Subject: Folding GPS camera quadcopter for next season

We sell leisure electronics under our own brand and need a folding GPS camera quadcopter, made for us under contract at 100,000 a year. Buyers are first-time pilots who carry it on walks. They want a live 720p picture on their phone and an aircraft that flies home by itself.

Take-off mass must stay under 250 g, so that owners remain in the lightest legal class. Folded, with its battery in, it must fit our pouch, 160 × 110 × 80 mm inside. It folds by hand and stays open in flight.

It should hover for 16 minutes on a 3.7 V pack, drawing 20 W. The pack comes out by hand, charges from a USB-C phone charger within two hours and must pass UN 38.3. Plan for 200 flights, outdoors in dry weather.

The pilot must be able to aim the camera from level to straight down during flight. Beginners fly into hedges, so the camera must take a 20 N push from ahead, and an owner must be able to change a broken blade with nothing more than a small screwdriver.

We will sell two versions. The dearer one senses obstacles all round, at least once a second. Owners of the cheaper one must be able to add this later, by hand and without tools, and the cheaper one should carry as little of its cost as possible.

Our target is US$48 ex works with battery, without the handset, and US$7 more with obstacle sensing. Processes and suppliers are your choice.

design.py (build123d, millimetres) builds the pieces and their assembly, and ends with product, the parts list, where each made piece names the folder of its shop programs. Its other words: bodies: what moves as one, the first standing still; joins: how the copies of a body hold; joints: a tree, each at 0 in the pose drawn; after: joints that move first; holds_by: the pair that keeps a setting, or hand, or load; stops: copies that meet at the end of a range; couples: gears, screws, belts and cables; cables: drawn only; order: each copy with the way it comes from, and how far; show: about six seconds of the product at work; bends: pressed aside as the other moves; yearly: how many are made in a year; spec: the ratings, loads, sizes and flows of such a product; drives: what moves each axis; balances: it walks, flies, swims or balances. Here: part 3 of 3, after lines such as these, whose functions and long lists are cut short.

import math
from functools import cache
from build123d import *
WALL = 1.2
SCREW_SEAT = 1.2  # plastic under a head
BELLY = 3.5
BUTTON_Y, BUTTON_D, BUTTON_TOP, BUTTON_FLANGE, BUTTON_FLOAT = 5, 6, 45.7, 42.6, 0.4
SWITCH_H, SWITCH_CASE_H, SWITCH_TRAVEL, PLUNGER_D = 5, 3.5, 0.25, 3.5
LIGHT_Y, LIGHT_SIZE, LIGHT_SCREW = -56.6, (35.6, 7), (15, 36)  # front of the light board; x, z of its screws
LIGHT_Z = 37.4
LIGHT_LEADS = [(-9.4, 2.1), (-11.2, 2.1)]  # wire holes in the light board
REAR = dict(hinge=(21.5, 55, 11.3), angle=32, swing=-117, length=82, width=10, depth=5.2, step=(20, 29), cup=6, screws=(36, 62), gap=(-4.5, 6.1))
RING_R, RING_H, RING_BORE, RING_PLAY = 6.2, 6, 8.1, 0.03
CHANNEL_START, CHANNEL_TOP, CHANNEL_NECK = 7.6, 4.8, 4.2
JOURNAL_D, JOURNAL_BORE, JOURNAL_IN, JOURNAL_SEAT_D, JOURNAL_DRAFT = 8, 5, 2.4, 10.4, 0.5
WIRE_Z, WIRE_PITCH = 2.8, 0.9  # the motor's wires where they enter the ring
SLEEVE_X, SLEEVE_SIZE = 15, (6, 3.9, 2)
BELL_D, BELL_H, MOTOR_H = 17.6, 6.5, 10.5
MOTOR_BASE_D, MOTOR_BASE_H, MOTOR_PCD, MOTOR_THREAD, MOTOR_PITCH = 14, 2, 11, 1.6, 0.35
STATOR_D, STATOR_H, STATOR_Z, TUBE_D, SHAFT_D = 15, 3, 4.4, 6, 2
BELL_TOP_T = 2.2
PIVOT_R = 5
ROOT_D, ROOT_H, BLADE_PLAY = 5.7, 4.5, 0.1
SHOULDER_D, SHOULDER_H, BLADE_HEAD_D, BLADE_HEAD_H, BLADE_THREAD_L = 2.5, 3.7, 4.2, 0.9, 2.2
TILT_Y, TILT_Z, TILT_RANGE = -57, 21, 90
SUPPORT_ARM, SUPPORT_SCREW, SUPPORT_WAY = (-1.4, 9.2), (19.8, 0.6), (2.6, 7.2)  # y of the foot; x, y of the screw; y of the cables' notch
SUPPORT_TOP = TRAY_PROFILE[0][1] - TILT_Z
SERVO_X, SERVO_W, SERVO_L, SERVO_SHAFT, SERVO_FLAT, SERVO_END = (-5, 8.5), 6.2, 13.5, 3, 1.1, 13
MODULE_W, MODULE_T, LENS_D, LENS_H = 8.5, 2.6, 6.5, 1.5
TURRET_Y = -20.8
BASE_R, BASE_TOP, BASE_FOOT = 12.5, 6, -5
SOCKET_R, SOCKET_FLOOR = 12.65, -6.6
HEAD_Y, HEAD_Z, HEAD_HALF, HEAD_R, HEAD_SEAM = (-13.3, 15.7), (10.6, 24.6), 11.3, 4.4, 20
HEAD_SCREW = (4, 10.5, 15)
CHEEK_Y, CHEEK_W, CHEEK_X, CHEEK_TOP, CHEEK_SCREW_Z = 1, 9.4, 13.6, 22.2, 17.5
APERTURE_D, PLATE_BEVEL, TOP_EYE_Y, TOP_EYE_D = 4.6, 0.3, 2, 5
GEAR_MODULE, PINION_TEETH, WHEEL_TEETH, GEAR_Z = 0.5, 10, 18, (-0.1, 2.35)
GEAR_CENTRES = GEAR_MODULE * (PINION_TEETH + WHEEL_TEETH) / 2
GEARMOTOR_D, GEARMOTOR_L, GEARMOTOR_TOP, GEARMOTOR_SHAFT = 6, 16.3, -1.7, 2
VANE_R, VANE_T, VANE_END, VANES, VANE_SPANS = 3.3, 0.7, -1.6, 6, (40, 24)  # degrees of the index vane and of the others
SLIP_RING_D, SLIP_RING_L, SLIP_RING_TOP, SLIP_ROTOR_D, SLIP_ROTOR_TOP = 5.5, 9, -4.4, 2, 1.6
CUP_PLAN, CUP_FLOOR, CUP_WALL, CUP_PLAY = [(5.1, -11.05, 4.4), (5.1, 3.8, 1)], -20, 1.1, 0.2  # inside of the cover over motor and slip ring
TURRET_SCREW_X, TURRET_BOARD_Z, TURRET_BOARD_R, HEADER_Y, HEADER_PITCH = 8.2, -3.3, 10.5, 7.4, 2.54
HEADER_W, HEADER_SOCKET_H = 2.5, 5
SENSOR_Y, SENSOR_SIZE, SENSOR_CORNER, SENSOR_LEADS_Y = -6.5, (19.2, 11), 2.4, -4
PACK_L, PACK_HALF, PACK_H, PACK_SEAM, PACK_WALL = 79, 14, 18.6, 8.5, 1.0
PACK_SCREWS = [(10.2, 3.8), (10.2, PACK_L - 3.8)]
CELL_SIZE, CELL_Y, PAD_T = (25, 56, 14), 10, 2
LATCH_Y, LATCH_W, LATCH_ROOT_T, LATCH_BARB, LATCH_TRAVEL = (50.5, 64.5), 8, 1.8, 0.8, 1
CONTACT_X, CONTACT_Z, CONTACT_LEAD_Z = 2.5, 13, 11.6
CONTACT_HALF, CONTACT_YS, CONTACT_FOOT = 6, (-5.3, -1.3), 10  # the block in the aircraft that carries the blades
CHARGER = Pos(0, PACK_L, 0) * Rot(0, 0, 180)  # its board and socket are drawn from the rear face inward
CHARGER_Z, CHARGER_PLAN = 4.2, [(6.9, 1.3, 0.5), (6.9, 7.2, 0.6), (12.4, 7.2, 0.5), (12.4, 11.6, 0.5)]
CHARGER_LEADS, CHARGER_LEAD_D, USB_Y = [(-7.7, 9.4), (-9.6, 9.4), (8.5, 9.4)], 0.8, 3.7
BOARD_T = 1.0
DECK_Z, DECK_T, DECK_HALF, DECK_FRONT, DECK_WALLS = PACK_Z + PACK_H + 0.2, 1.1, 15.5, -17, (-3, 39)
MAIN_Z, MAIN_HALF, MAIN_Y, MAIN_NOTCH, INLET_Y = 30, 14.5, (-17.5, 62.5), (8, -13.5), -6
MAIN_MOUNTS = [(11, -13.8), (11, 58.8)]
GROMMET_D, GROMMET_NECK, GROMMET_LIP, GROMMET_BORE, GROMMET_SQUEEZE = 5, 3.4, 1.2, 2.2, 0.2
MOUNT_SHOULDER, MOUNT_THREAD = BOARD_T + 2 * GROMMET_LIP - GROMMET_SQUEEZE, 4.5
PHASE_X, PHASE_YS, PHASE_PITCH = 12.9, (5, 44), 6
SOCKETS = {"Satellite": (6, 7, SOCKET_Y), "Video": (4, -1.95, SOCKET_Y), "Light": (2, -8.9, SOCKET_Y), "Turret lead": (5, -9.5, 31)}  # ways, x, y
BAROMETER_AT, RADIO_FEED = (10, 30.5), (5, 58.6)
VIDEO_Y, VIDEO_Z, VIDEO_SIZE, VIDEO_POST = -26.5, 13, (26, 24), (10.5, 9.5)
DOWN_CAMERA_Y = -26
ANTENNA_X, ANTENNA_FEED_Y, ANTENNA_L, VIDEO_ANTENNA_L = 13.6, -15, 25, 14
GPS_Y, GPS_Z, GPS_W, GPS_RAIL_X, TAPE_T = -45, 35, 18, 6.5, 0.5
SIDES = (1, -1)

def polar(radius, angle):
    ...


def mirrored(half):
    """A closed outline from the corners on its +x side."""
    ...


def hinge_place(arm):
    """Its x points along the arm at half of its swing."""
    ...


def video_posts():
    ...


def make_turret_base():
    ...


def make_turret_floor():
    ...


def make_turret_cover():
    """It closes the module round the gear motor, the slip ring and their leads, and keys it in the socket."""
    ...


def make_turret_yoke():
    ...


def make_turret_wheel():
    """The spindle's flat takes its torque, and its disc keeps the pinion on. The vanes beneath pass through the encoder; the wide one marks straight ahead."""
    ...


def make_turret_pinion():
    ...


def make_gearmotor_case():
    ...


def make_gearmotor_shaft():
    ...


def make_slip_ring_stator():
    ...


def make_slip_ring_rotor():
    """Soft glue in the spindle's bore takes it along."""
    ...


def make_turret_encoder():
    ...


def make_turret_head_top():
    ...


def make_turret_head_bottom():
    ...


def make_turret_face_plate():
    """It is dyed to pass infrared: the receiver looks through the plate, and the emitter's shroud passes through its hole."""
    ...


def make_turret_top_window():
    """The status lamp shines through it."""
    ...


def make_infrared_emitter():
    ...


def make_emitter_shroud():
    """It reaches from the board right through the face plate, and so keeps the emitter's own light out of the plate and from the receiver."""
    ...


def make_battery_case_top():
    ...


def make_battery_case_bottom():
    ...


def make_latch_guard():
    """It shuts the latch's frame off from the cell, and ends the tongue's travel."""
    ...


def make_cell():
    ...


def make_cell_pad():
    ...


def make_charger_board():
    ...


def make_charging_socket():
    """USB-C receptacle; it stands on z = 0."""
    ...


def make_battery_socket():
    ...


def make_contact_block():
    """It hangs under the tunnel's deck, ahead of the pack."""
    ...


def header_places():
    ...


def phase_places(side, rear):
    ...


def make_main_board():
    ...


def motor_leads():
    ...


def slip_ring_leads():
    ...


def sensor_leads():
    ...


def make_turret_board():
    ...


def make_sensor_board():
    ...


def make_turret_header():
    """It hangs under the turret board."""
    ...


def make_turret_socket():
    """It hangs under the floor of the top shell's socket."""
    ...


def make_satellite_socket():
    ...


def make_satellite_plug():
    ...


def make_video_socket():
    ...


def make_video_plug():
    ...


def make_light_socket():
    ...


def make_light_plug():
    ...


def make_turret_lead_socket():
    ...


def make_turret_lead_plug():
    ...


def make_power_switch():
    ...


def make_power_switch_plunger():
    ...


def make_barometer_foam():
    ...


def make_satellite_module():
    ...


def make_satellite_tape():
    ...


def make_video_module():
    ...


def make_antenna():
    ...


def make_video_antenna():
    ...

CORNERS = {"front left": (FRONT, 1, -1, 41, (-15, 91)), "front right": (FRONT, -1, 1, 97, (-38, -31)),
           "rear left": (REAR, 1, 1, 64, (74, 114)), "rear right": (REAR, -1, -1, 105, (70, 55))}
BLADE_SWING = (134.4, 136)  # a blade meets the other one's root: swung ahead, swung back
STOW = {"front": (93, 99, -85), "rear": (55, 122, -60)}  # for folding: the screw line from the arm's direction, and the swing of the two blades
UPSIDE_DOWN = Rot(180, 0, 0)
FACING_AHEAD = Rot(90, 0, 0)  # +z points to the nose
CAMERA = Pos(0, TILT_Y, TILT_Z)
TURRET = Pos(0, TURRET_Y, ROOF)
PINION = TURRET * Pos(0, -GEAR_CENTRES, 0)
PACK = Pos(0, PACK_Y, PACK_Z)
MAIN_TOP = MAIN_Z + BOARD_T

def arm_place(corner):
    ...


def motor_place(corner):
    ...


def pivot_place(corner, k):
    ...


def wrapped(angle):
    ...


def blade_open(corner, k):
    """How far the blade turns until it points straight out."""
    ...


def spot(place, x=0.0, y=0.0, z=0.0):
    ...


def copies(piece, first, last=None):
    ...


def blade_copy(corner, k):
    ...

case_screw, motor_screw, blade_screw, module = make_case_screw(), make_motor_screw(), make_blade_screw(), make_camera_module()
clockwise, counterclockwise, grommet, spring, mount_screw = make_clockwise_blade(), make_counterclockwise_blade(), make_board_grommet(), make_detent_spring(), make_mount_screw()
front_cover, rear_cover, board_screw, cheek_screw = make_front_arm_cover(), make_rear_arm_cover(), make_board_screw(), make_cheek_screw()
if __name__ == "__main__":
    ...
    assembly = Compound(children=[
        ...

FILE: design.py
        *[CAMERA * Pos(s * SUPPORT_SCREW[0], SUPPORT_SCREW[1], SUPPORT_TOP + WALL) * case_screw for s in SIDES],  # Support screw
        TURRET * make_turret_base(),  # Turret base-1
        TURRET * make_turret_floor(),  # Turret floor-1
        TURRET * make_turret_cover(),  # Turret cover-1
        TURRET * Pos(0, 0, TURRET_BOARD_Z) * make_turret_board(),  # Turret board-1
        TURRET * make_turret_header(),  # Turret plug-1
        TURRET * make_turret_socket(),  # Turret socket-1
        *[TURRET * Pos(s * TURRET_SCREW_X, 0, BASE_FOOT) * UPSIDE_DOWN * board_screw for s in SIDES],  # Turret floor screw
        PINION * make_gearmotor_case(),  # Turret gear motor-1
        PINION * make_gearmotor_shaft(),  # Turret gear motor shaft-1
        PINION * make_turret_pinion(),  # Turret pinion-1
        TURRET * make_turret_wheel(),  # Turret wheel-1
        TURRET * Pos(0, VANE_R, TURRET_BOARD_Z + BOARD_T) * make_turret_encoder(),  # Turret encoder-1
        TURRET * make_turret_yoke(),  # Turret yoke-1
        TURRET * make_slip_ring_stator(),  # Slip ring stator-1
        TURRET * make_slip_ring_rotor(),  # Slip ring rotor-1
        TURRET * make_turret_head_bottom(),  # Turret head bottom-1
        TURRET * make_turret_head_top(),  # Turret head top-1
        TURRET * make_turret_face_plate(),  # Turret face plate-1
        TURRET * Pos(0, TOP_EYE_Y, HEAD_Z[1]) * make_turret_top_window(),  # Turret top window-1
        TURRET * Pos(0, SENSOR_Y + BOARD_T, sum(HEAD_Z) / 2) * FACING_AHEAD * make_sensor_board(),  # Sensor board-1
        TURRET * Pos(0, SENSOR_Y, sum(HEAD_Z) / 2) * FACING_AHEAD * make_infrared_emitter(),  # Infrared emitter-1
        TURRET * Pos(0, SENSOR_Y, sum(HEAD_Z) / 2) * FACING_AHEAD * make_emitter_shroud(),  # Emitter shroud-1
        *[TURRET * Pos(s * HEAD_SCREW[0], HEAD_SCREW[1], HEAD_SCREW[2] - SCREW_SEAT) * UPSIDE_DOWN * case_screw for s in SIDES],  # Turret head screw
        *[TURRET * Pos(s * CHEEK_X, CHEEK_Y, CHEEK_SCREW_Z) * Rot(0, 90 * s, 0) * cheek_screw for s in SIDES],  # Cheek screw
        PACK * make_battery_case_bottom(),  # Battery case bottom-1
        PACK * make_battery_case_top(),  # Battery case top-1
        *[PACK * Pos(s * x, y, PACK_SEAM - 2 - SCREW_SEAT) * UPSIDE_DOWN * case_screw for x, y in PACK_SCREWS for s in SIDES],  # Battery screw
        PACK * Pos(0, CELL_Y + 2, PACK_WALL) * make_cell_pad(),  # Cell pad-1
        PACK * Pos(0, 0, PACK_WALL + LATCH_TRAVEL) * make_latch_guard(),  # Latch guard-1
        PACK * Pos(0, CELL_Y, PACK_WALL + PAD_T) * make_cell(),  # Battery cell-1
        PACK * CHARGER * Pos(0, 0, CHARGER_Z) * make_charger_board(),  # Charger board-1
        PACK * CHARGER * Pos(0, 0, CHARGER_Z + BOARD_T) * make_charging_socket(),  # Charging socket-1
        PACK * make_battery_socket(),  # Battery socket-1
        Pos(0, 0, MAIN_Z) * make_main_board(),  # Main board-1
        *[Pos(x, y, MAIN_Z) * grommet for x, y in mirrored(MAIN_MOUNTS)],  # Board grommet
        *[Pos(x, y, MAIN_Z - GROMMET_LIP + MOUNT_SHOULDER) * mount_screw for x, y in mirrored(MAIN_MOUNTS)],  # Main board screw
        PACK * make_contact_block(),  # Battery contact block-1
        Pos(0, BUTTON_Y, MAIN_TOP) * make_power_switch(),  # Power switch-1
        Pos(0, BUTTON_Y, MAIN_TOP) * make_power_switch_plunger(),  # Power switch plunger-1
        Pos(*BAROMETER_AT, MAIN_TOP) * make_barometer_foam(),  # Barometer foam-1
        Pos(*SOCKETS["Satellite"][1:], MAIN_TOP) * make_satellite_socket(),  # Satellite socket-1
        Pos(*SOCKETS["Satellite"][1:], MAIN_TOP) * make_satellite_plug(),  # Satellite plug-1
        Pos(*SOCKETS["Video"][1:], MAIN_TOP) * make_video_socket(),  # Video socket-1
        Pos(*SOCKETS["Video"][1:], MAIN_TOP) * make_video_plug(),  # Video plug-1
        Pos(*SOCKETS["Light"][1:], MAIN_TOP) * make_light_socket(),  # Light socket-1
        Pos(*SOCKETS["Light"][1:], MAIN_TOP) * make_light_plug(),  # Light plug-1
        Pos(*SOCKETS["Turret lead"][1:], MAIN_TOP) * make_turret_lead_socket(),  # Turret lead socket-1
        Pos(*SOCKETS["Turret lead"][1:], MAIN_TOP) * make_turret_lead_plug(),  # Turret lead plug-1
        Pos(0, GPS_Y - 3, GPS_Z) * make_satellite_tape(),  # Satellite module tape-1
        Pos(0, GPS_Y, GPS_Z + TAPE_T) * make_satellite_module(),  # Satellite module-1
        Pos(0, VIDEO_Y, VIDEO_Z) * make_video_module(),  # Video module-1
        *[Pos(x, y, VIDEO_Z + BOARD_T) * case_screw for x, y in video_posts()[:2]],  # Video module screw
        Pos(ANTENNA_X, ANTENNA_FEED_Y, BELLY + WALL) * make_antenna(),  # Antenna-1
        Pos(-ANTENNA_X, ANTENNA_FEED_Y, BELLY + WALL) * make_video_antenna(),  # Video antenna-1
    ])


# ---------------------------------------------------------------- the product

GREY, BLACK = "#6e7478 plastic", "#1b1c1e plastic"
MOTOR = "brushless outrunner motor 1503, 4500 KV, 3.7 V, 5 A, ball bearings, sensorless"
SERVO = "micro servo 1.7 g with potentiometer, 3.7 V, gears 200:1, 0.007 N m, D shaft 3 mm"
GEARMOTOR = "coreless gear motor 6 mm, 3 V, planetary gearbox 26:1, 1200 rpm, 0.003 N m, with suppression capacitor"
SLIP_RING = "capsule slip ring 5.5 x 9 mm, 4 ways, 1 A, 300 rpm, gold contacts, with leads"
SWITCH = "tactile switch 6 x 6 x 5, surface mount, spring return, 1.6 N"
UP, DOWN, AHEAD, BACK, LEFT, RIGHT = [0, 0, 1], [0, 0, -1], [0, -1, 0], [0, 1, 0], [1, 0, 0], [-1, 0, 0]


def made(name, material, finish, **more):
    return {name: {"folder": name.lower().replace(" ", "_"), "material": material, "finish": finish, **more}}


def bought(name, what, material, finish, grams, **more):
    return {name: {"bought": what, "material": material, "finish": finish, "grams": grams, **more}}


def tapped(places, start, end):
    return [{"male": False, "d": MOTOR_THREAD, "pitch": MOTOR_PITCH, "from": [x, y, start], "to": [x, y, end]} for x, y in places]


def put(*names, way=UP, travel=45):
    return {"put": list(names), "from": way, "travel": travel}


def cable(d, finish, *stations):
    """Stations are (body, point) or (body, point, direction); without one, the cable heads from the station before to the one after."""
    points = [Vector(*s[1]) for s in stations]
    legs = [(b - a).normalized() for a, b in zip(points, points[1:])]
    ways = [(legs[max(k - 1, 0)] + legs[min(k, len(legs) - 1)]).normalized() for k in range(len(points))]
    return {"d": d, "finish": finish, "through": [[s[0], list(s[1]), list(s[2]) if len(s) > 2 else [round(v, 3) for v in way]] for s, way in zip(stations, ways)]}


def ribbon(d, colours, pitches, *stations):
    """Wires side by side along x; their pitch is given for the first station, for the way and for the last station."""
    def wire(lane):
        return [(body, [x + lane * pitches[(n > 1) + (n == len(stations))], y, z], *way) for n, (body, (x, y, z), *way) in enumerate(stations, 1)]

    return [cable(d, f"{colour} rubber", *wire(k - (len(colours) - 1) / 2)) for k, colour in enumerate(colours)]


def phase_wire(corner, k):
    """From the motor along the arm, up between the post's horns, and under the main board to its hole."""
    arm, side = CORNERS[corner][:2]
    place, hinge, lane, rear = arm_place(corner), hinge_place(arm), WIRE_PITCH * k, arm is REAR
    beside, inward = arm["width"] / 2 - WALL - 0.8, spot(Rot(*place.orientation), -1)
    in_arm = [(arm["length"] - MOTOR_BASE_D / 2, lane, 1.2), (arm["screws"][1], beside, 1.2 + lane), (arm["screws"][0], beside, 1.6 + lane),
              *[(SLEEVE_X + s * SLEEVE_SIZE[0] / 2, lane, CHANNEL_TOP - SLEEVE_SIZE[2] / 2) for s in SIDES], (CHANNEL_START, lane, WIRE_Z), (JOURNAL_BORE / 2 + 0.8, lane, WIRE_Z)]
    pad, low = phase_places(1, rear)[1 + k if rear else 1 - k][1], DECK_Z + DECK_T + 1.5 + lane
    in_body = [(spot(hinge, -1, lane, 4.3),), (spot(hinge, -3.4, lane, 6.5),)]
    if rear:
        in_body += [((15.8, 57.4 + lane, 21.6),), ((14.3, 56.8 + lane, 24),), ((13.5, 53, low), AHEAD)]
    else:
        in_body += [(spot(hinge, -6.4, lane, 7),), ((13.1, -32.2 + lane, 35.4), DOWN), ((13.5, -31.6 + lane, 30.5),), ((13.9, -27, low), BACK), ((13.6, pad - MAIN_Z + low, low), BACK)]
    return cable(0.8, ("black rubber", "red rubber", "white rubber")[k + 1], *[(f"{corner} arm", spot(place, u, side * v, w), inward) for u, v, w in in_arm],
                 *[("frame", [side * p[0], *p[1:]], *way) for p, *way in [*in_body, ((PHASE_X, pad, MAIN_Z), UP)]])


def on_frame(*stations):
    return [("frame", s[:3], *s[3:]) for s in stations]


def plug_mouth(name):
    return SOCKETS[name][1], SOCKETS[name][2] - 4, MAIN_TOP + 1.6, BACK


def arm_steps(n, corner):
    return [{"put": [f"{corner.capitalize()} arm-1"]}, put(f"Motor base-{n}", f"Motor stator-{n}", *copies("Motor bearing", 2 * n - 1, 2 * n), f"Motor bell-{n}", travel=15),
            put(*copies("Motor screw", 3 * n - 2, 3 * n), way=DOWN, travel=35), put(f"Wire sleeve-{n}", way=DOWN, travel=35), put(cover_copy(corner), way=DOWN, travel=35), put(*copies("Cover screw", 2 * n - 1, 2 * n), way=DOWN, travel=15)]


def cover_copy(corner):
    return f"{corner.split()[0].capitalize()} arm cover-{1 + corner.endswith('right')}"


def folded(corner):
    return CORNERS[corner][1] * CORNERS[corner][0]["swing"]


def opened(corner):
    return {f"{corner} blade {k + 1}": blade_open(corner, k) for k in (0, 1)}


def stowed(corner, turns=0):
    """Rotor and blades as the hand lays them along the arm before it is folded."""
    arm, side, sense, line, _ = CORNERS[corner]
    stow, out = STOW[corner.split()[0]], 90 + side * (arm["angle"] - 90)
    return {f"{corner} rotor": wrapped(out + side * stow[0] - line) + 360 * turns * sense, **{f"{corner} blade {k + 1}": blade_open(corner, k) + side * stow[k + 1] for k in (0, 1)}}


def before_folding(corner):
    behind = corner.replace("front", "rear")
    return {**stowed(corner), **({} if behind == corner else {**stowed(behind), f"{behind} fold": folded(behind)})}


def blade_range(corner, k):
    sense, middle = CORNERS[corner][2], blade_open(corner, k)
    return sorted((middle + sense * BLADE_SWING[0], middle - sense * BLADE_SWING[1]))


NUMBERED = list(enumerate(CORNERS, 1))
SPIN_TURNS = 8

product = {
    "name": "Folding GPS camera quadcopter drone",
    "yearly": 100000,

    "pieces": {
        **{k: v for name in ("Top shell", "Lower shell", "Nose bezel", "Power button", "Front left arm", "Front right arm", "Rear left arm", "Rear right arm", "Front arm cover", "Rear arm cover",
                             "Battery case top", "Battery case bottom") for k, v in made(name, "ABS", GREY).items()},
        **{k: v for name in ("Battery tunnel", "Camera top", "Camera bottom", "Left camera support", "Right camera support", "Turret floor", "Turret cover", "Turret yoke", "Turret head top",
                             "Turret head bottom") for k, v in made(name, "ABS", BLACK).items()},
        **made("Light lens", "PC", "#1c1f8c plastic"),
        **made("Camera window", "PC", "#201a18 plastic"),
        **made("Turret face plate", "PC", "#101416 plastic"),
        **made("Turret top window", "PC", "#101416 plastic"),
        **made("Clockwise blade", "PA6", "#262625 plastic"),
        **made("Counterclockwise blade", "PA6", "#262625 plastic"),
        **made("Detent washer", "acetal (POM)", BLACK, flexible=True),
        **made("Detent spring", "stainless spring steel 301", "steel", flexible=True),
        **made("Latch guard", "PC", BLACK),
        **made("Turret base", "acetal (POM)", BLACK),  # it is the spindle's bearing
        **made("Turret pinion", "acetal (POM)", "white plastic"),
        **made("Turret wheel", "PA6", BLACK),
        **made("Blade screw", "cold-heading steel C10C", "nickel", threads=[{"male": True, "d": MOTOR_THREAD, "pitch": MOTOR_PITCH, "from": [0, 0, -MOTOR_PITCH], "to": [0, 0, -BLADE_THREAD_L]}]),
        **{k: v for name in ("Main board", "Light board", "Turret board", "Charger board") for k, v in made(name, "FR4", "green").items()},
        **made("Sensor board", "FR4", "black"),
        **{name: {"bought": "TAPPING 1.7x5"} for name in ("Shell screw", "Tunnel screw", "Cover screw", "Camera screw", "Support screw", "Turret head screw", "Battery screw", "Video module screw",
                                                          "Light board screw")},
        **bought("Main board screw", "shoulder tapping screw 1.7 x 4.5 for a grommet, shoulder 2.2 x 3.2, head 5", "steel", "nickel", 0.25,
                 threads=[{"male": True, "d": 1.7, "pitch": -0.64, "from": [0, 0, -MOUNT_SHOULDER], "to": [0, 0, -MOUNT_SHOULDER - MOUNT_THREAD]}]),
        "Servo horn screw": {"bought": "TAPPING 1.4x4"},
        "Turret floor screw": {"bought": "TAPPING 1.7x7"},
        "Cheek screw": {"bought": "TAPPING 2.2x8", "finish": "blackened steel"},
        "Motor screw": {"bought": "ISO7045 M1.6x3"},  # with a locking patch
        **bought("Motor base", MOTOR, "aluminium", "black anodised", 0.8, threads=tapped([polar(MOTOR_PCD / 2, a) for a in (0, 120, 240)], 0, MOTOR_BASE_H)),
        **bought("Motor stator", MOTOR, "copper on silicon steel", "copper", 3.1),
        **bought("Motor bearing", MOTOR, "bearing steel", "steel", 0.2),
        **bought("Motor bell", MOTOR, "aluminium, steel and magnets", "polished aluminium", 3.2, threads=tapped([(PIVOT_R, 0), (-PIVOT_R, 0)], MOTOR_H, MOTOR_H - BELL_TOP_T)),
        **bought("Tilt servo case", SERVO, "pa6", "black plastic", 1.6),
        **bought("Tilt servo output", SERVO, "pom", "white plastic", 0.1),
        **bought("Turret gear motor", GEARMOTOR, "steel and pom", "nickel", 1.3),
        **bought("Turret gear motor shaft", GEARMOTOR, "steel", "steel", 0.1),
        **bought("Camera module", "CMOS camera module 720p, 8.5 x 8.5 mm, one-lane MIPI, with a 13-way flat cable of 0.3 mm pitch", "plastic", "black plastic", 0.4),
        **bought("Video module", "5 GHz Wi-Fi video and optical flow module, 3.7 V 1 W, two camera inputs, one servo output", "FR4", "blue", 2.8),
        **bought("Satellite module", "GPS receiver module with 18 mm ceramic patch antenna and compass, 3.3 V 0.1 W", "ceramic", "#c9a98a ceramic", 5),
        **bought("Satellite module tape", "double-sided foam tape 0.5 mm", "foam", "black foam", 0.03),
        **bought("Antenna", "self-adhesive 2.4 GHz strip antenna with coaxial lead", "polyimide", "black plastic", 0.2),
        **bought("Video antenna", "self-adhesive 5 GHz strip antenna with coaxial lead", "polyimide", "black plastic", 0.15),
        **bought("Infrared emitter", "infrared LED 3 mm, 940 nm, 20 mA", "epoxy", "clear", 0.1),
        **bought("Emitter shroud", "opaque spacer tube for a 3 mm LED, 4.6 x 3.9 x 6.8", "pa6", "black plastic", 0.03),
        **bought("Battery cell", "lithium polymer pouch cell 3.7 V 1.8 Ah, 10 C, with protection board and thermistor", "foil pouch, lithium polymer", "silver foil", 41),
        **bought("Cell pad", "double-sided foam tape 2 mm", "foam", "black foam", 0.1),
        **bought("Charging socket", "USB-C receptacle, 6 contacts, 5 V 3 A", "stainless steel, pa6", "steel", 0.6),
        **bought("Slip ring stator", SLIP_RING, "pbt, gold on bronze", "black plastic", 0.5),
        **bought("Slip ring rotor", SLIP_RING, "pbt, gold on brass", "black plastic", 0.1),
        **bought("Turret encoder", "slotted optical sensor GP1S396HCP0F, gap 1.2 mm, surface mount", "pps", "black plastic", 0.01),
        **bought("Wire sleeve", "flat heat-shrink sleeve, 6 mm long, for strain relief", "rubber", "black rubber", 0.03),
        **bought("Battery socket", "battery blade socket, 2 poles, 5 mm pitch, 15 A", "pa6, brass", "black plastic", 0.9),
        **bought("Battery contact block", "battery blade connector, 2 poles, 5 mm pitch, 15 A, with leads", "pa6, brass", "black plastic", 1.3),
        **bought("Turret plug", "board-to-board plug, 4 square pins, 2.54 mm pitch, 3 A, short tails", "pbt, brass", "black plastic", 0.24),
        **bought("Turret socket", "pin socket, 4 ways, 2.54 mm pitch, 3 A, 5 mm high, with leads", "pbt, bronze", "black plastic", 0.17),
        **bought("Power switch", SWITCH, "pa6", "black plastic", 0.24),
        **bought("Power switch plunger", SWITCH, "pa6", "black plastic", 0.04),
        **bought("Barometer foam", "self-adhesive open-cell foam cap for a barometer", "foam", "black foam", 0.01),
        **bought("Board grommet", "silicone damping grommet M2 for a 1 mm board", "silicone", "red rubber", 0.06),
        **{k: v for name, (ways, *_) in SOCKETS.items() for k, v in bought(f"{name} socket", f"JST SH socket, {ways} ways, 1 mm pitch, side entry", "pa6", "white plastic", 0.1).items()},
        **{k: v for name, (ways, *_) in SOCKETS.items() for k, v in bought(f"{name} plug", f"JST SH plug, {ways} ways, 1 mm pitch, keyed", "pa6", "white plastic", 0.06).items()},
    },
    "bodies": {
        "frame": ["Lower shell-1"],
        **{f"{c} arm": [f"{c.capitalize()} arm-1", cover_copy(c), *copies("Cover screw", 2 * n - 1, 2 * n), f"Motor base-{n}", f"Motor stator-{n}", *copies("Motor bearing", 2 * n - 1, 2 * n),
                        *copies("Motor screw", 3 * n - 2, 3 * n), f"Wire sleeve-{n}"] for n, c in NUMBERED},
        **{f"{c} bell": [f"Motor bell-{n}", *copies("Blade screw", 2 * n - 1, 2 * n)] for n, c in NUMBERED},
        **{f"{c} blade {k + 1}": [blade_copy(c, k)] for c in CORNERS for k in (0, 1)},
        "camera": ["Camera top-1", "Camera bottom-1", "Camera window-1", *copies("Camera screw", 1, 2), "Camera module-1", "Tilt servo case-1"],
        "turret head": ["Turret yoke-1", "Slip ring rotor-1", "Turret wheel-1", "Turret head bottom-1", "Turret head top-1", "Turret face plate-1", "Turret top window-1", "Sensor board-1",
                        "Infrared emitter-1", "Emitter shroud-1", *copies("Turret head screw", 1, 2), *copies("Cheek screw", 1, 2)],
        "pinion": ["Turret pinion-1", "Turret gear motor shaft-1"],
        "button": ["Power switch plunger-1", "Power button-1"],
    },
    "joins": [
        ["Turret base-1", "Top shell-1", "snap"], ["Battery case bottom-1", "Lower shell-1", "snap"],  # both come out in use: the turret by a pull, the battery when its barb is pressed
        ["Turret wheel-1", "Turret yoke-1", "glue"], ["Turret pinion-1", "Turret gear motor shaft-1", "press"], ["Turret gear motor-1", "Turret floor-1", "glue"],
        ["Camera module-1", "Camera bottom-1", "glue"], ["Camera module-2", "Lower shell-1", "glue"], ["Turret top window-1", "Turret head top-1", "glue"],
        ["Turret face plate-1", "Turret head bottom-1", "glue"], ["Power button-1", "Power switch plunger-1", "press"], ["Charging socket-1", "Charger board-1", "solder"],
        ["Slip ring stator-1", "Turret floor-1", "glue"], ["Slip ring rotor-1", "Turret yoke-1", "glue"], ["Turret cover-1", "Turret floor-1", "glue"], ["Turret encoder-1", "Turret board-1", "solder"],
        ["Emitter shroud-1", "Sensor board-1", "glue"], ["Turret socket-1", "Top shell-1", "glue"], ["Battery contact block-1", "Battery tunnel-1", "glue"], ["Latch guard-1", "Battery case bottom-1", "glue"],
        ["Tilt servo output-1", "Left camera support-1", "press"],
        *[[f"Wire sleeve-{n}", f"{c.capitalize()} arm-1", "glue"] for n, c in NUMBERED],
        ["Satellite module tape-1", "Lower shell-1", "glue"], ["Satellite module-1", "Satellite module tape-1", "glue"], ["Antenna-1", "Lower shell-1", "glue"], ["Video antenna-1", "Lower shell-1", "glue"],
        ["Cell pad-1", "Battery case bottom-1", "glue"], ["Battery cell-1", "Cell pad-1", "glue"], ["Charger board-1", "Battery case bottom-1", "glue"], ["Battery socket-1", "Battery case bottom-1", "glue"],
        ["Barometer foam-1", "Main board-1", "glue"], ["Turret plug-1", "Turret board-1", "solder"], ["Infrared emitter-1", "Sensor board-1", "solder"],
        *[[f"{name}-1", "Main board-1", "solder"] for name in ("Power switch", *[f"{s} socket" for s in SOCKETS])],
        *[[f"{name} plug-1", f"{name} socket-1", "press"] for name in SOCKETS],  # the plugs' friction lock
    ],
    "joints": [
        *[{"name": f"{c} fold", "type": "hinge", "on": "frame", "moves": f"{c} arm", "at": spot(arm_place(c), z=RING_H / 2), "axis": UP, "range": sorted((0, folded(c))), "after": before_folding(c),
           "holds_by": [f"Detent washer-{n}", f"{c.capitalize()} arm-1"]} for n, c in NUMBERED],
        *[{"name": f"{c} rotor", "type": "hinge", "on": f"{c} arm", "moves": f"{c} bell", "at": spot(motor_place(c), z=STATOR_Z), "axis": UP} for c in CORNERS],
        *[{"name": f"{c} blade {k + 1}", "type": "hinge", "on": f"{c} bell", "moves": f"{c} blade {k + 1}", "at": spot(pivot_place(c, k), z=ROOT_H / 2), "axis": UP, "range": blade_range(c, k),
           "after": {f"{c} blade {2 - k}": blade_open(c, 1 - k)}, "holds_by": "load"} for c in CORNERS for k in (0, 1)],
        {"name": "camera tilt", "type": "hinge", "on": "frame", "moves": "camera", "at": spot(CAMERA), "axis": LEFT, "range": [0, TILT_RANGE]},
        {"name": "turret scan", "type": "hinge", "on": "frame", "moves": "turret head", "at": spot(TURRET, z=BASE_TOP), "axis": UP},
        {"name": "turret pinion", "type": "hinge", "on": "frame", "moves": "pinion", "at": spot(PINION), "axis": UP},
        {"name": "power button", "type": "slide", "on": "frame", "moves": "button", "at": [0, BUTTON_Y, MAIN_TOP + SWITCH_CASE_H], "axis": DOWN, "range": [0, SWITCH_TRAVEL],
         "holds_by": ["Power switch-1", "Power switch plunger-1"]},  # the switch's own spring holds it up
    ],
    "stops": [*[{"joint": f"{c} fold", "at": end, "between": [f"{c.capitalize()} arm-1", "Lower shell-1"]} for c in CORNERS for end in (0, folded(c))],
              *[{"joint": f"{c} blade {k + 1}", "at": end, "between": [blade_copy(c, k), blade_copy(c, 1 - k)]} for c in CORNERS for k in (0, 1) for end in blade_range(c, k)],
              *[{"joint": "camera tilt", "at": end, "between": ["Camera bottom-1", "Left camera support-1"]} for end in (0, TILT_RANGE)],
              *[{"joint": "power button", "at": end, "between": ["Power switch plunger-1", "Power switch-1"]} for end in (0, SWITCH_TRAVEL)]],
    "bends": [[f"Detent washer-{n}", f"{c.capitalize()} arm-1"] for n, c in NUMBERED],
    "couples": [{"follows": "turret pinion", "drive": "turret scan", "ratio": -WHEEL_TEETH / PINION_TEETH, "between": ["Turret pinion-1", "Turret wheel-1"]}],
    "drives": [
        *[{"joint": f"{c} rotor", "by": [f"Motor stator-{n}", f"Motor bell-{n}"], "rated": 0.006, "peak": 0.0105, "speed": 78000} for n, c in NUMBERED],  # 13,000 rpm; 2.1 mN m an ampere
        {"joint": "camera tilt", "by": ["Tilt servo case-1", "Tilt servo output-1"], "rated": 0.003, "peak": 0.007, "speed": 45},
        {"joint": "turret scan", "by": ["Turret gear motor-1", "Turret gear motor shaft-1"], "rated": 0.002, "peak": 0.004, "speed": 720},
    ],
    "balances": True,
    # Rails: the cell gives 3.7 V, 5.4 A in hover, by 20 AWG leads, its socket and the contact block to the main board. The throttles are limited to 15 A in all; the cell's protection board is the fuse.
    #   VBAT 3.7 V feeds the four motor bridges and their controllers. A switch behind the power button passes it on as VSW, 1 A, to the regulator and to two resettable fuses:
    #   0.35 A for the turret, and 0.75 A for the video module and the light board.
    #   3.3 V, 0.2 A from that regulator feeds the flight processor, inertial sensor, barometer, radio and satellite module.
    # Rotor motors: each has its own bridge and controller on the main board, and three 28 AWG wires through arm and hinge. Back-EMF gives the rotor's position.
    # Tilt servo and both cameras: the video module, by a three-way lead and two flat cables; the video module hangs on the four-way plug.
    # Turret motor and encoder: the turret board, on the four-pin plug, whose socket hangs on the five-way plug. Infrared emitter and receiver: the sensor board, by four wires from the slip ring.
    # Satellite receiver and compass: the six-way plug. Light board: the two-way plug, plus on way 1. Radio, 2.4 GHz, and video, 5 GHz: a coaxial lead to each antenna.
    # Only slack wires reach the main board, so that its grommets alone carry it.
    # Charging: 5 V, 1.5 A from the USB-C socket; the charger board gives 1.6 A, by three wires to the cell's poles and thermistor.
    # Stop: the handset or the power button shuts the bridges off; pulling the battery cuts everything.
    "cables": [
        *[phase_wire(c, k) for c in CORNERS for k in (-1, 0, 1)],
        cable(0.3, "#c98a2b plastic", ("camera", spot(CAMERA, -MODULE_W / 2, -4.2, 1), RIGHT), ("camera", spot(CAMERA, -8, -2.6, 1.2)), ("camera", spot(CAMERA, -13, 0.6, 1.6)),
              *on_frame((-17.6, -55.2, 23), (-18.9, -52.4, 27.5, UP), (-18.4, -52.1, 33.8, UP), (-15.6, -49, 36.4), (-11.4, -42.5, 34), (-7, -39, 26), (-4, -39.7, 17), (-3.8, -38, VIDEO_Z + 1.5, BACK))),
        *[cable(0.45, colour, ("camera", spot(CAMERA, SERVO_X[0], k, -1), RIGHT), ("camera", spot(CAMERA, -13, 0.8 + k, -0.8)),
                *on_frame((-18.4, -55.2 + k, 21.2), (-20.5, -52.4 + k, 26.5, UP), (-20.3, -52.1 + k, 34, UP), (-18, -48.4, 37.6 - k), (-13.6, -42, 35.4 - k), (-11.4, -36, 28.5 - k), (-10.5, -27.5 - k, 21),
                          (-10.4, VIDEO_Y - k, VIDEO_Z + 3.9, DOWN))) for k, colour in ((-0.5, "black rubber"), (0, "red rubber"), (0.5, "white rubber"))],
        cable(0.3, "#c98a2b plastic", *on_frame((0, DOWN_CAMERA_Y - MODULE_W / 2, 8.2, AHEAD), (3, -37, 9.6), (3.8, -39.6, VIDEO_Z, UP), (3.8, -38, VIDEO_Z + 1.5, BACK))),
        *ribbon(0.5, ("yellow", "white", "red", "black"), (0.55, 0.55, 1), *on_frame((-9.2, -21.8, VIDEO_Z + BOARD_T, UP), (-9.2, -21.4, 29), (-9.2, -16.5, 33.8, BACK), (-7.6, -4, 34.2), (-4.8, 7.2, 35.3), plug_mouth("Video"))),
        *ribbon(0.5, ("black", "red", "white", "yellow", "green", "blue"), (0.6, 0.6, 1), *on_frame((7, GPS_Y + GPS_W / 2, GPS_Z + 1.7, BACK), (9.6, -26.5, 33.7, BACK), (9.6, -13, 33.7, BACK), (7.6, 2, 34.6), plug_mouth("Satellite"))),
        *[cable(0.6, colour, *on_frame((x, LIGHT_Y + BOARD_T, LIGHT_Z + z, BACK), (-10.2 - 0.7 * k, -42, 38), (-9.2, -30, 37.2 - 1.2 * k), (-9.5 + 0.7 * k, -13, 35.8, BACK), (-10.1 + 0.7 * k, 2, 34.6),
                                       (SOCKETS["Light"][1] - 0.5 + k, *plug_mouth("Light")[1:]))) for k, ((x, z), colour) in enumerate(zip(LIGHT_LEADS, ("red rubber", "black rubber")))],
        *[cable(0.45, f"{colour} rubber", ("frame", spot(TURRET, x, y, SOCKET_FLOOR - WALL - HEADER_SOCKET_H), DOWN),
                *on_frame((x, TURRET_Y + y + 1.5, MAIN_TOP + 0.7, BACK), (x, TURRET_Y + y + 4.2, MAIN_TOP + 2.2), (x / 2 - 2.5, -4, 37.6), (x / 4 - 7.6, 5, 38.4), (x / 4 - 9.6, 18, 36), (SOCKETS["Turret lead"][1] + k - 2, *plug_mouth("Turret lead")[1:])))
          for k, ((x, y), colour) in enumerate(zip(header_places(), ("red", "black", "yellow", "white")))],
        *[cable(1.5, colour, ("frame", spot(PACK, s * CONTACT_X, CONTACT_YS[0], CONTACT_LEAD_Z), AHEAD), *on_frame((s * CONTACT_X, -12.9, 21, UP), (s * CONTACT_X, -9.45, 25.5, [0, 0.96, 0.28]), (s * CONTACT_X, INLET_Y, MAIN_Z, UP)))
          for s, colour in zip(SIDES, ("red rubber", "black rubber"))],
        cable(0.8, "grey rubber", *on_frame((-11.9, VIDEO_Y + 8.4, VIDEO_Z + 2.1), (-13.4, -14.4, 14.8), (-13.8, -11.2, 10.6, DOWN), (-ANTENNA_X, ANTENNA_FEED_Y, BELLY + WALL + 1.4))),
        cable(0.8, "grey rubber", *on_frame((RADIO_FEED[0], RADIO_FEED[1], MAIN_TOP + 1.6, AHEAD), (8, 44, 35.5), (14.2, 22, 37.4), (15.4, 0, 35), (15.6, -10, 24), (14.8, -13.6, 14), (ANTENNA_X, ANTENNA_FEED_Y, BELLY + WALL + 1.4, DOWN))),
        *[cable(0.45, f"{colour} rubber", ("turret head", spot(TURRET, u, SENSOR_Y + BOARD_T, sum(HEAD_Z) / 2 + v), BACK),
                *[("turret head", spot(TURRET, *at), way) for at, way in (((u, 3, sum(HEAD_Z) / 2 + v), BACK), ((u, 6, 16.6), UP), ((0.6 * u, 3, 19.6 - y), AHEAD), ((x, y, 16.6), DOWN), ((x, y, SLIP_ROTOR_TOP), DOWN))])
          for (u, v), (x, y), colour in zip(sensor_leads(), ((-0.35, 0.35), (-0.35, -0.35), (0.35, -0.35), (0.35, 0.35)), ("white", "black", "red", "yellow"))],
        *[cable(0.45, f"{colour} rubber", ("frame", spot(TURRET, 0, y / 2 - 0.5, SLIP_RING_TOP - SLIP_RING_L), DOWN), ("frame", spot(TURRET, x / 2, 0.75 * y - 0.25, -17.5)),
                ("frame", spot(TURRET, x, y, SLIP_RING_TOP - SLIP_RING_L), UP), ("frame", spot(TURRET, x, y, TURRET_BOARD_Z), UP))
          for (x, y), colour in zip(slip_ring_leads(), ("red", "black", "yellow", "white"))],
        *[cable(0.45, colour, ("frame", spot(PINION, 1, k, GEARMOTOR_TOP - GEARMOTOR_L), DOWN), ("frame", spot(TURRET, (x + 1) / 2, (y - GEAR_CENTRES + k) / 2, CUP_FLOOR + 0.3)),
                ("frame", spot(TURRET, x, y, GEARMOTOR_TOP - GEARMOTOR_L + 0.5), UP), ("frame", spot(TURRET, x, y, TURRET_BOARD_Z), UP))
          for (x, y), k, colour in zip(motor_leads(), (-0.7, 0.7), ("red rubber", "blue rubber"))],
        *[cable(1.5, colour, ("frame", spot(PACK, s * CONTACT_X, CELL_Y, 4.4), AHEAD), ("frame", spot(PACK, s * CONTACT_X, 4.4, CONTACT_FOOT), UP)) for s, colour in zip(SIDES, ("red rubber", "black rubber"))],
        *[cable(0.8, f"{colour} rubber", ("frame", spot(PACK, -x, CELL_Y + CELL_SIZE[1], PACK_SEAM + 1), BACK), ("frame", spot(PACK * CHARGER, x, y, CHARGER_Z + BOARD_T), DOWN))
          for (x, y), colour in zip(CHARGER_LEADS, ("red", "yellow", "black"))],
    ],
    "order": [
        {"put": ["Lower shell-1"]},
        put("Camera module-2", "Antenna-1", "Video antenna-1"), put("Video module-1"), put(*copies("Video module screw", 1, 2)),
        {"group": "camera", "steps": [
            {"put": ["Camera bottom-1"]}, put("Tilt servo case-1", "Tilt servo output-1", travel=20), put("Camera window-1", travel=20), put("Camera module-1", travel=20), put("Camera top-1", travel=20),
            put(*copies("Camera screw", 1, 2), way=DOWN, travel=20), put("Left camera support-1", way=LEFT, travel=15), put("Servo horn screw-1", way=LEFT, travel=15),
            put("Right camera support-1", way=RIGHT, travel=15)]},
        put("@camera", way=DOWN), put(*copies("Support screw", 1, 2)),
        {"group": "tunnel", "steps": [{"put": ["Battery tunnel-1"]}, put("Battery contact block-1", way=DOWN, travel=25)]},
        put("@tunnel"), put(*copies("Tunnel screw", 1, 2)),
        put(*copies("Detent spring", 1, 4)), put(*copies("Detent washer", 1, 4)),
        *[step for n, c in NUMBERED for step in ({"group": f"{c} arm", "steps": arm_steps(n, c)}, put(f"@{c} arm"))],
        {"group": "main board", "steps": [
            {"put": ["Main board-1"]}, put("Power switch-1", "Power switch plunger-1", *[f"{s} socket-1" for s in SOCKETS], "Barometer foam-1", travel=10), put(*copies("Board grommet", 1, 4), travel=10)]},
        put("@main board"), put(*copies("Main board screw", 1, 4)),  # the wires of motors and battery come up through it, and are soldered on top while it is held clear of the shell
        {"group": "nose", "steps": [{"put": ["Nose bezel-1"]}, put("Light lens-1", travel=12), put("Light board-1", way=BACK, travel=10), put(*copies("Light board screw", 1, 2), way=BACK, travel=10)]},
        put("@nose", travel=15), put("Satellite module tape-1", travel=15), put("Satellite module-1", travel=15),
        {"put": [f"{s} plug-1" for s in SOCKETS], "path": [[0, -3.5, 0], [0, 0, 15]]},
        {"group": "lid", "steps": [{"put": ["Top shell-1"]}, put("Turret socket-1", way=DOWN, travel=30)]},
        put("Power button-1", travel=15), put("@lid"), put(*copies("Shell screw", 1, 4), way=DOWN),
        *[put(blade_copy(c, k), travel=10) for c in CORNERS for k in sorted((0, 1), key=lambda k: -CORNERS[c][2] * blade_open(c, k))], put(*copies("Blade screw", 1, 8), travel=10),
        {"group": "turret", "steps": [
            {"put": ["Turret base-1"]}, put("Turret yoke-1", travel=15), put("Turret wheel-1", way=DOWN, travel=15),
            {"group": "turret board", "steps": [{"put": ["Turret board-1"]}, put("Turret encoder-1", travel=5), put("Turret plug-1", way=DOWN, travel=5)]},
            put("@turret board", way=DOWN, travel=15),
            {"group": "turret drive", "steps": [
                {"put": ["Turret floor-1"]}, put("Turret gear motor-1", "Turret gear motor shaft-1", way=DOWN, travel=12), put("Turret pinion-1", travel=6),
                put("Slip ring stator-1", "Slip ring rotor-1", way=DOWN, travel=12)]},
            put("@turret drive", way=DOWN, travel=20), put(*copies("Turret floor screw", 1, 2), way=DOWN, travel=15),  # its leads are soldered to the board beforehand, and lie in loops under the floor
            put("Turret cover-1", way=DOWN, travel=20),
            {"group": "head", "steps": [
                {"put": ["Turret head bottom-1"]},
                {"group": "sensor", "steps": [{"put": ["Sensor board-1"]}, put("Infrared emitter-1", way=AHEAD, travel=5), put("Emitter shroud-1", way=AHEAD, travel=7)]},
                {"group": "head top", "steps": [{"put": ["Turret head top-1"]}, put("Turret top window-1", way=DOWN, travel=15)]},
                put("@sensor", travel=20), put("@head top", travel=20), put(*copies("Turret head screw", 1, 2), way=DOWN, travel=15), put("Turret face plate-1", way=AHEAD, travel=5)]},
            put("@head", travel=15), put("Cheek screw-1", way=LEFT, travel=10), put("Cheek screw-2", way=RIGHT, travel=10)]},  # the head is closed on the slip ring's wires, and takes up their slack
        put("@turret", travel=25),
        {"group": "battery", "steps": [
            {"put": ["Battery case bottom-1"]}, {"group": "charger", "steps": [{"put": ["Charger board-1"]}, put("Charging socket-1", travel=5)]},
            put("@charger", travel=15), put("Cell pad-1", "Latch guard-1", travel=15), put("Battery cell-1", travel=15), put("Battery socket-1", travel=15),
            put("Battery case top-1", travel=20), put(*copies("Battery screw", 1, 4), way=DOWN, travel=15)]},
        put("@battery", way=BACK, travel=80),
    ],
    "show": [
        {"move": {"power button": SWITCH_TRAVEL}, "seconds": 0.1},
        {"light": True, "seconds": 0.2},
        {"move": {"power button": 0, **{k: v for c in CORNERS for k, v in opened(c).items()}}, "seconds": 0.7},
        {"move": {**{f"{c} rotor": 360 * SPIN_TURNS / 2 * CORNERS[c][2] for c in CORNERS}, "camera tilt": TILT_RANGE, "turret scan": 720}, "seconds": 1.5, "steady": True},
        {"move": {**{f"{c} rotor": stowed(c, SPIN_TURNS)[f"{c} rotor"] for c in CORNERS}, "camera tilt": 0, "turret scan": 1440}, "seconds": 1.5, "steady": True},
        {"move": {k: v for c in CORNERS for k, v in stowed(c, SPIN_TURNS).items()}, "seconds": 0.7},
        {"move": {f"{c} fold": folded(c) for c in ("rear left", "rear right")}, "seconds": 0.8},
        {"move": {f"{c} fold": folded(c) for c in ("front left", "front right")}, "seconds": 0.8},
    ],
    "spec": {"grams": 178, "volts": 3.7, "watts": 20, "run_hours": 0.27},
}
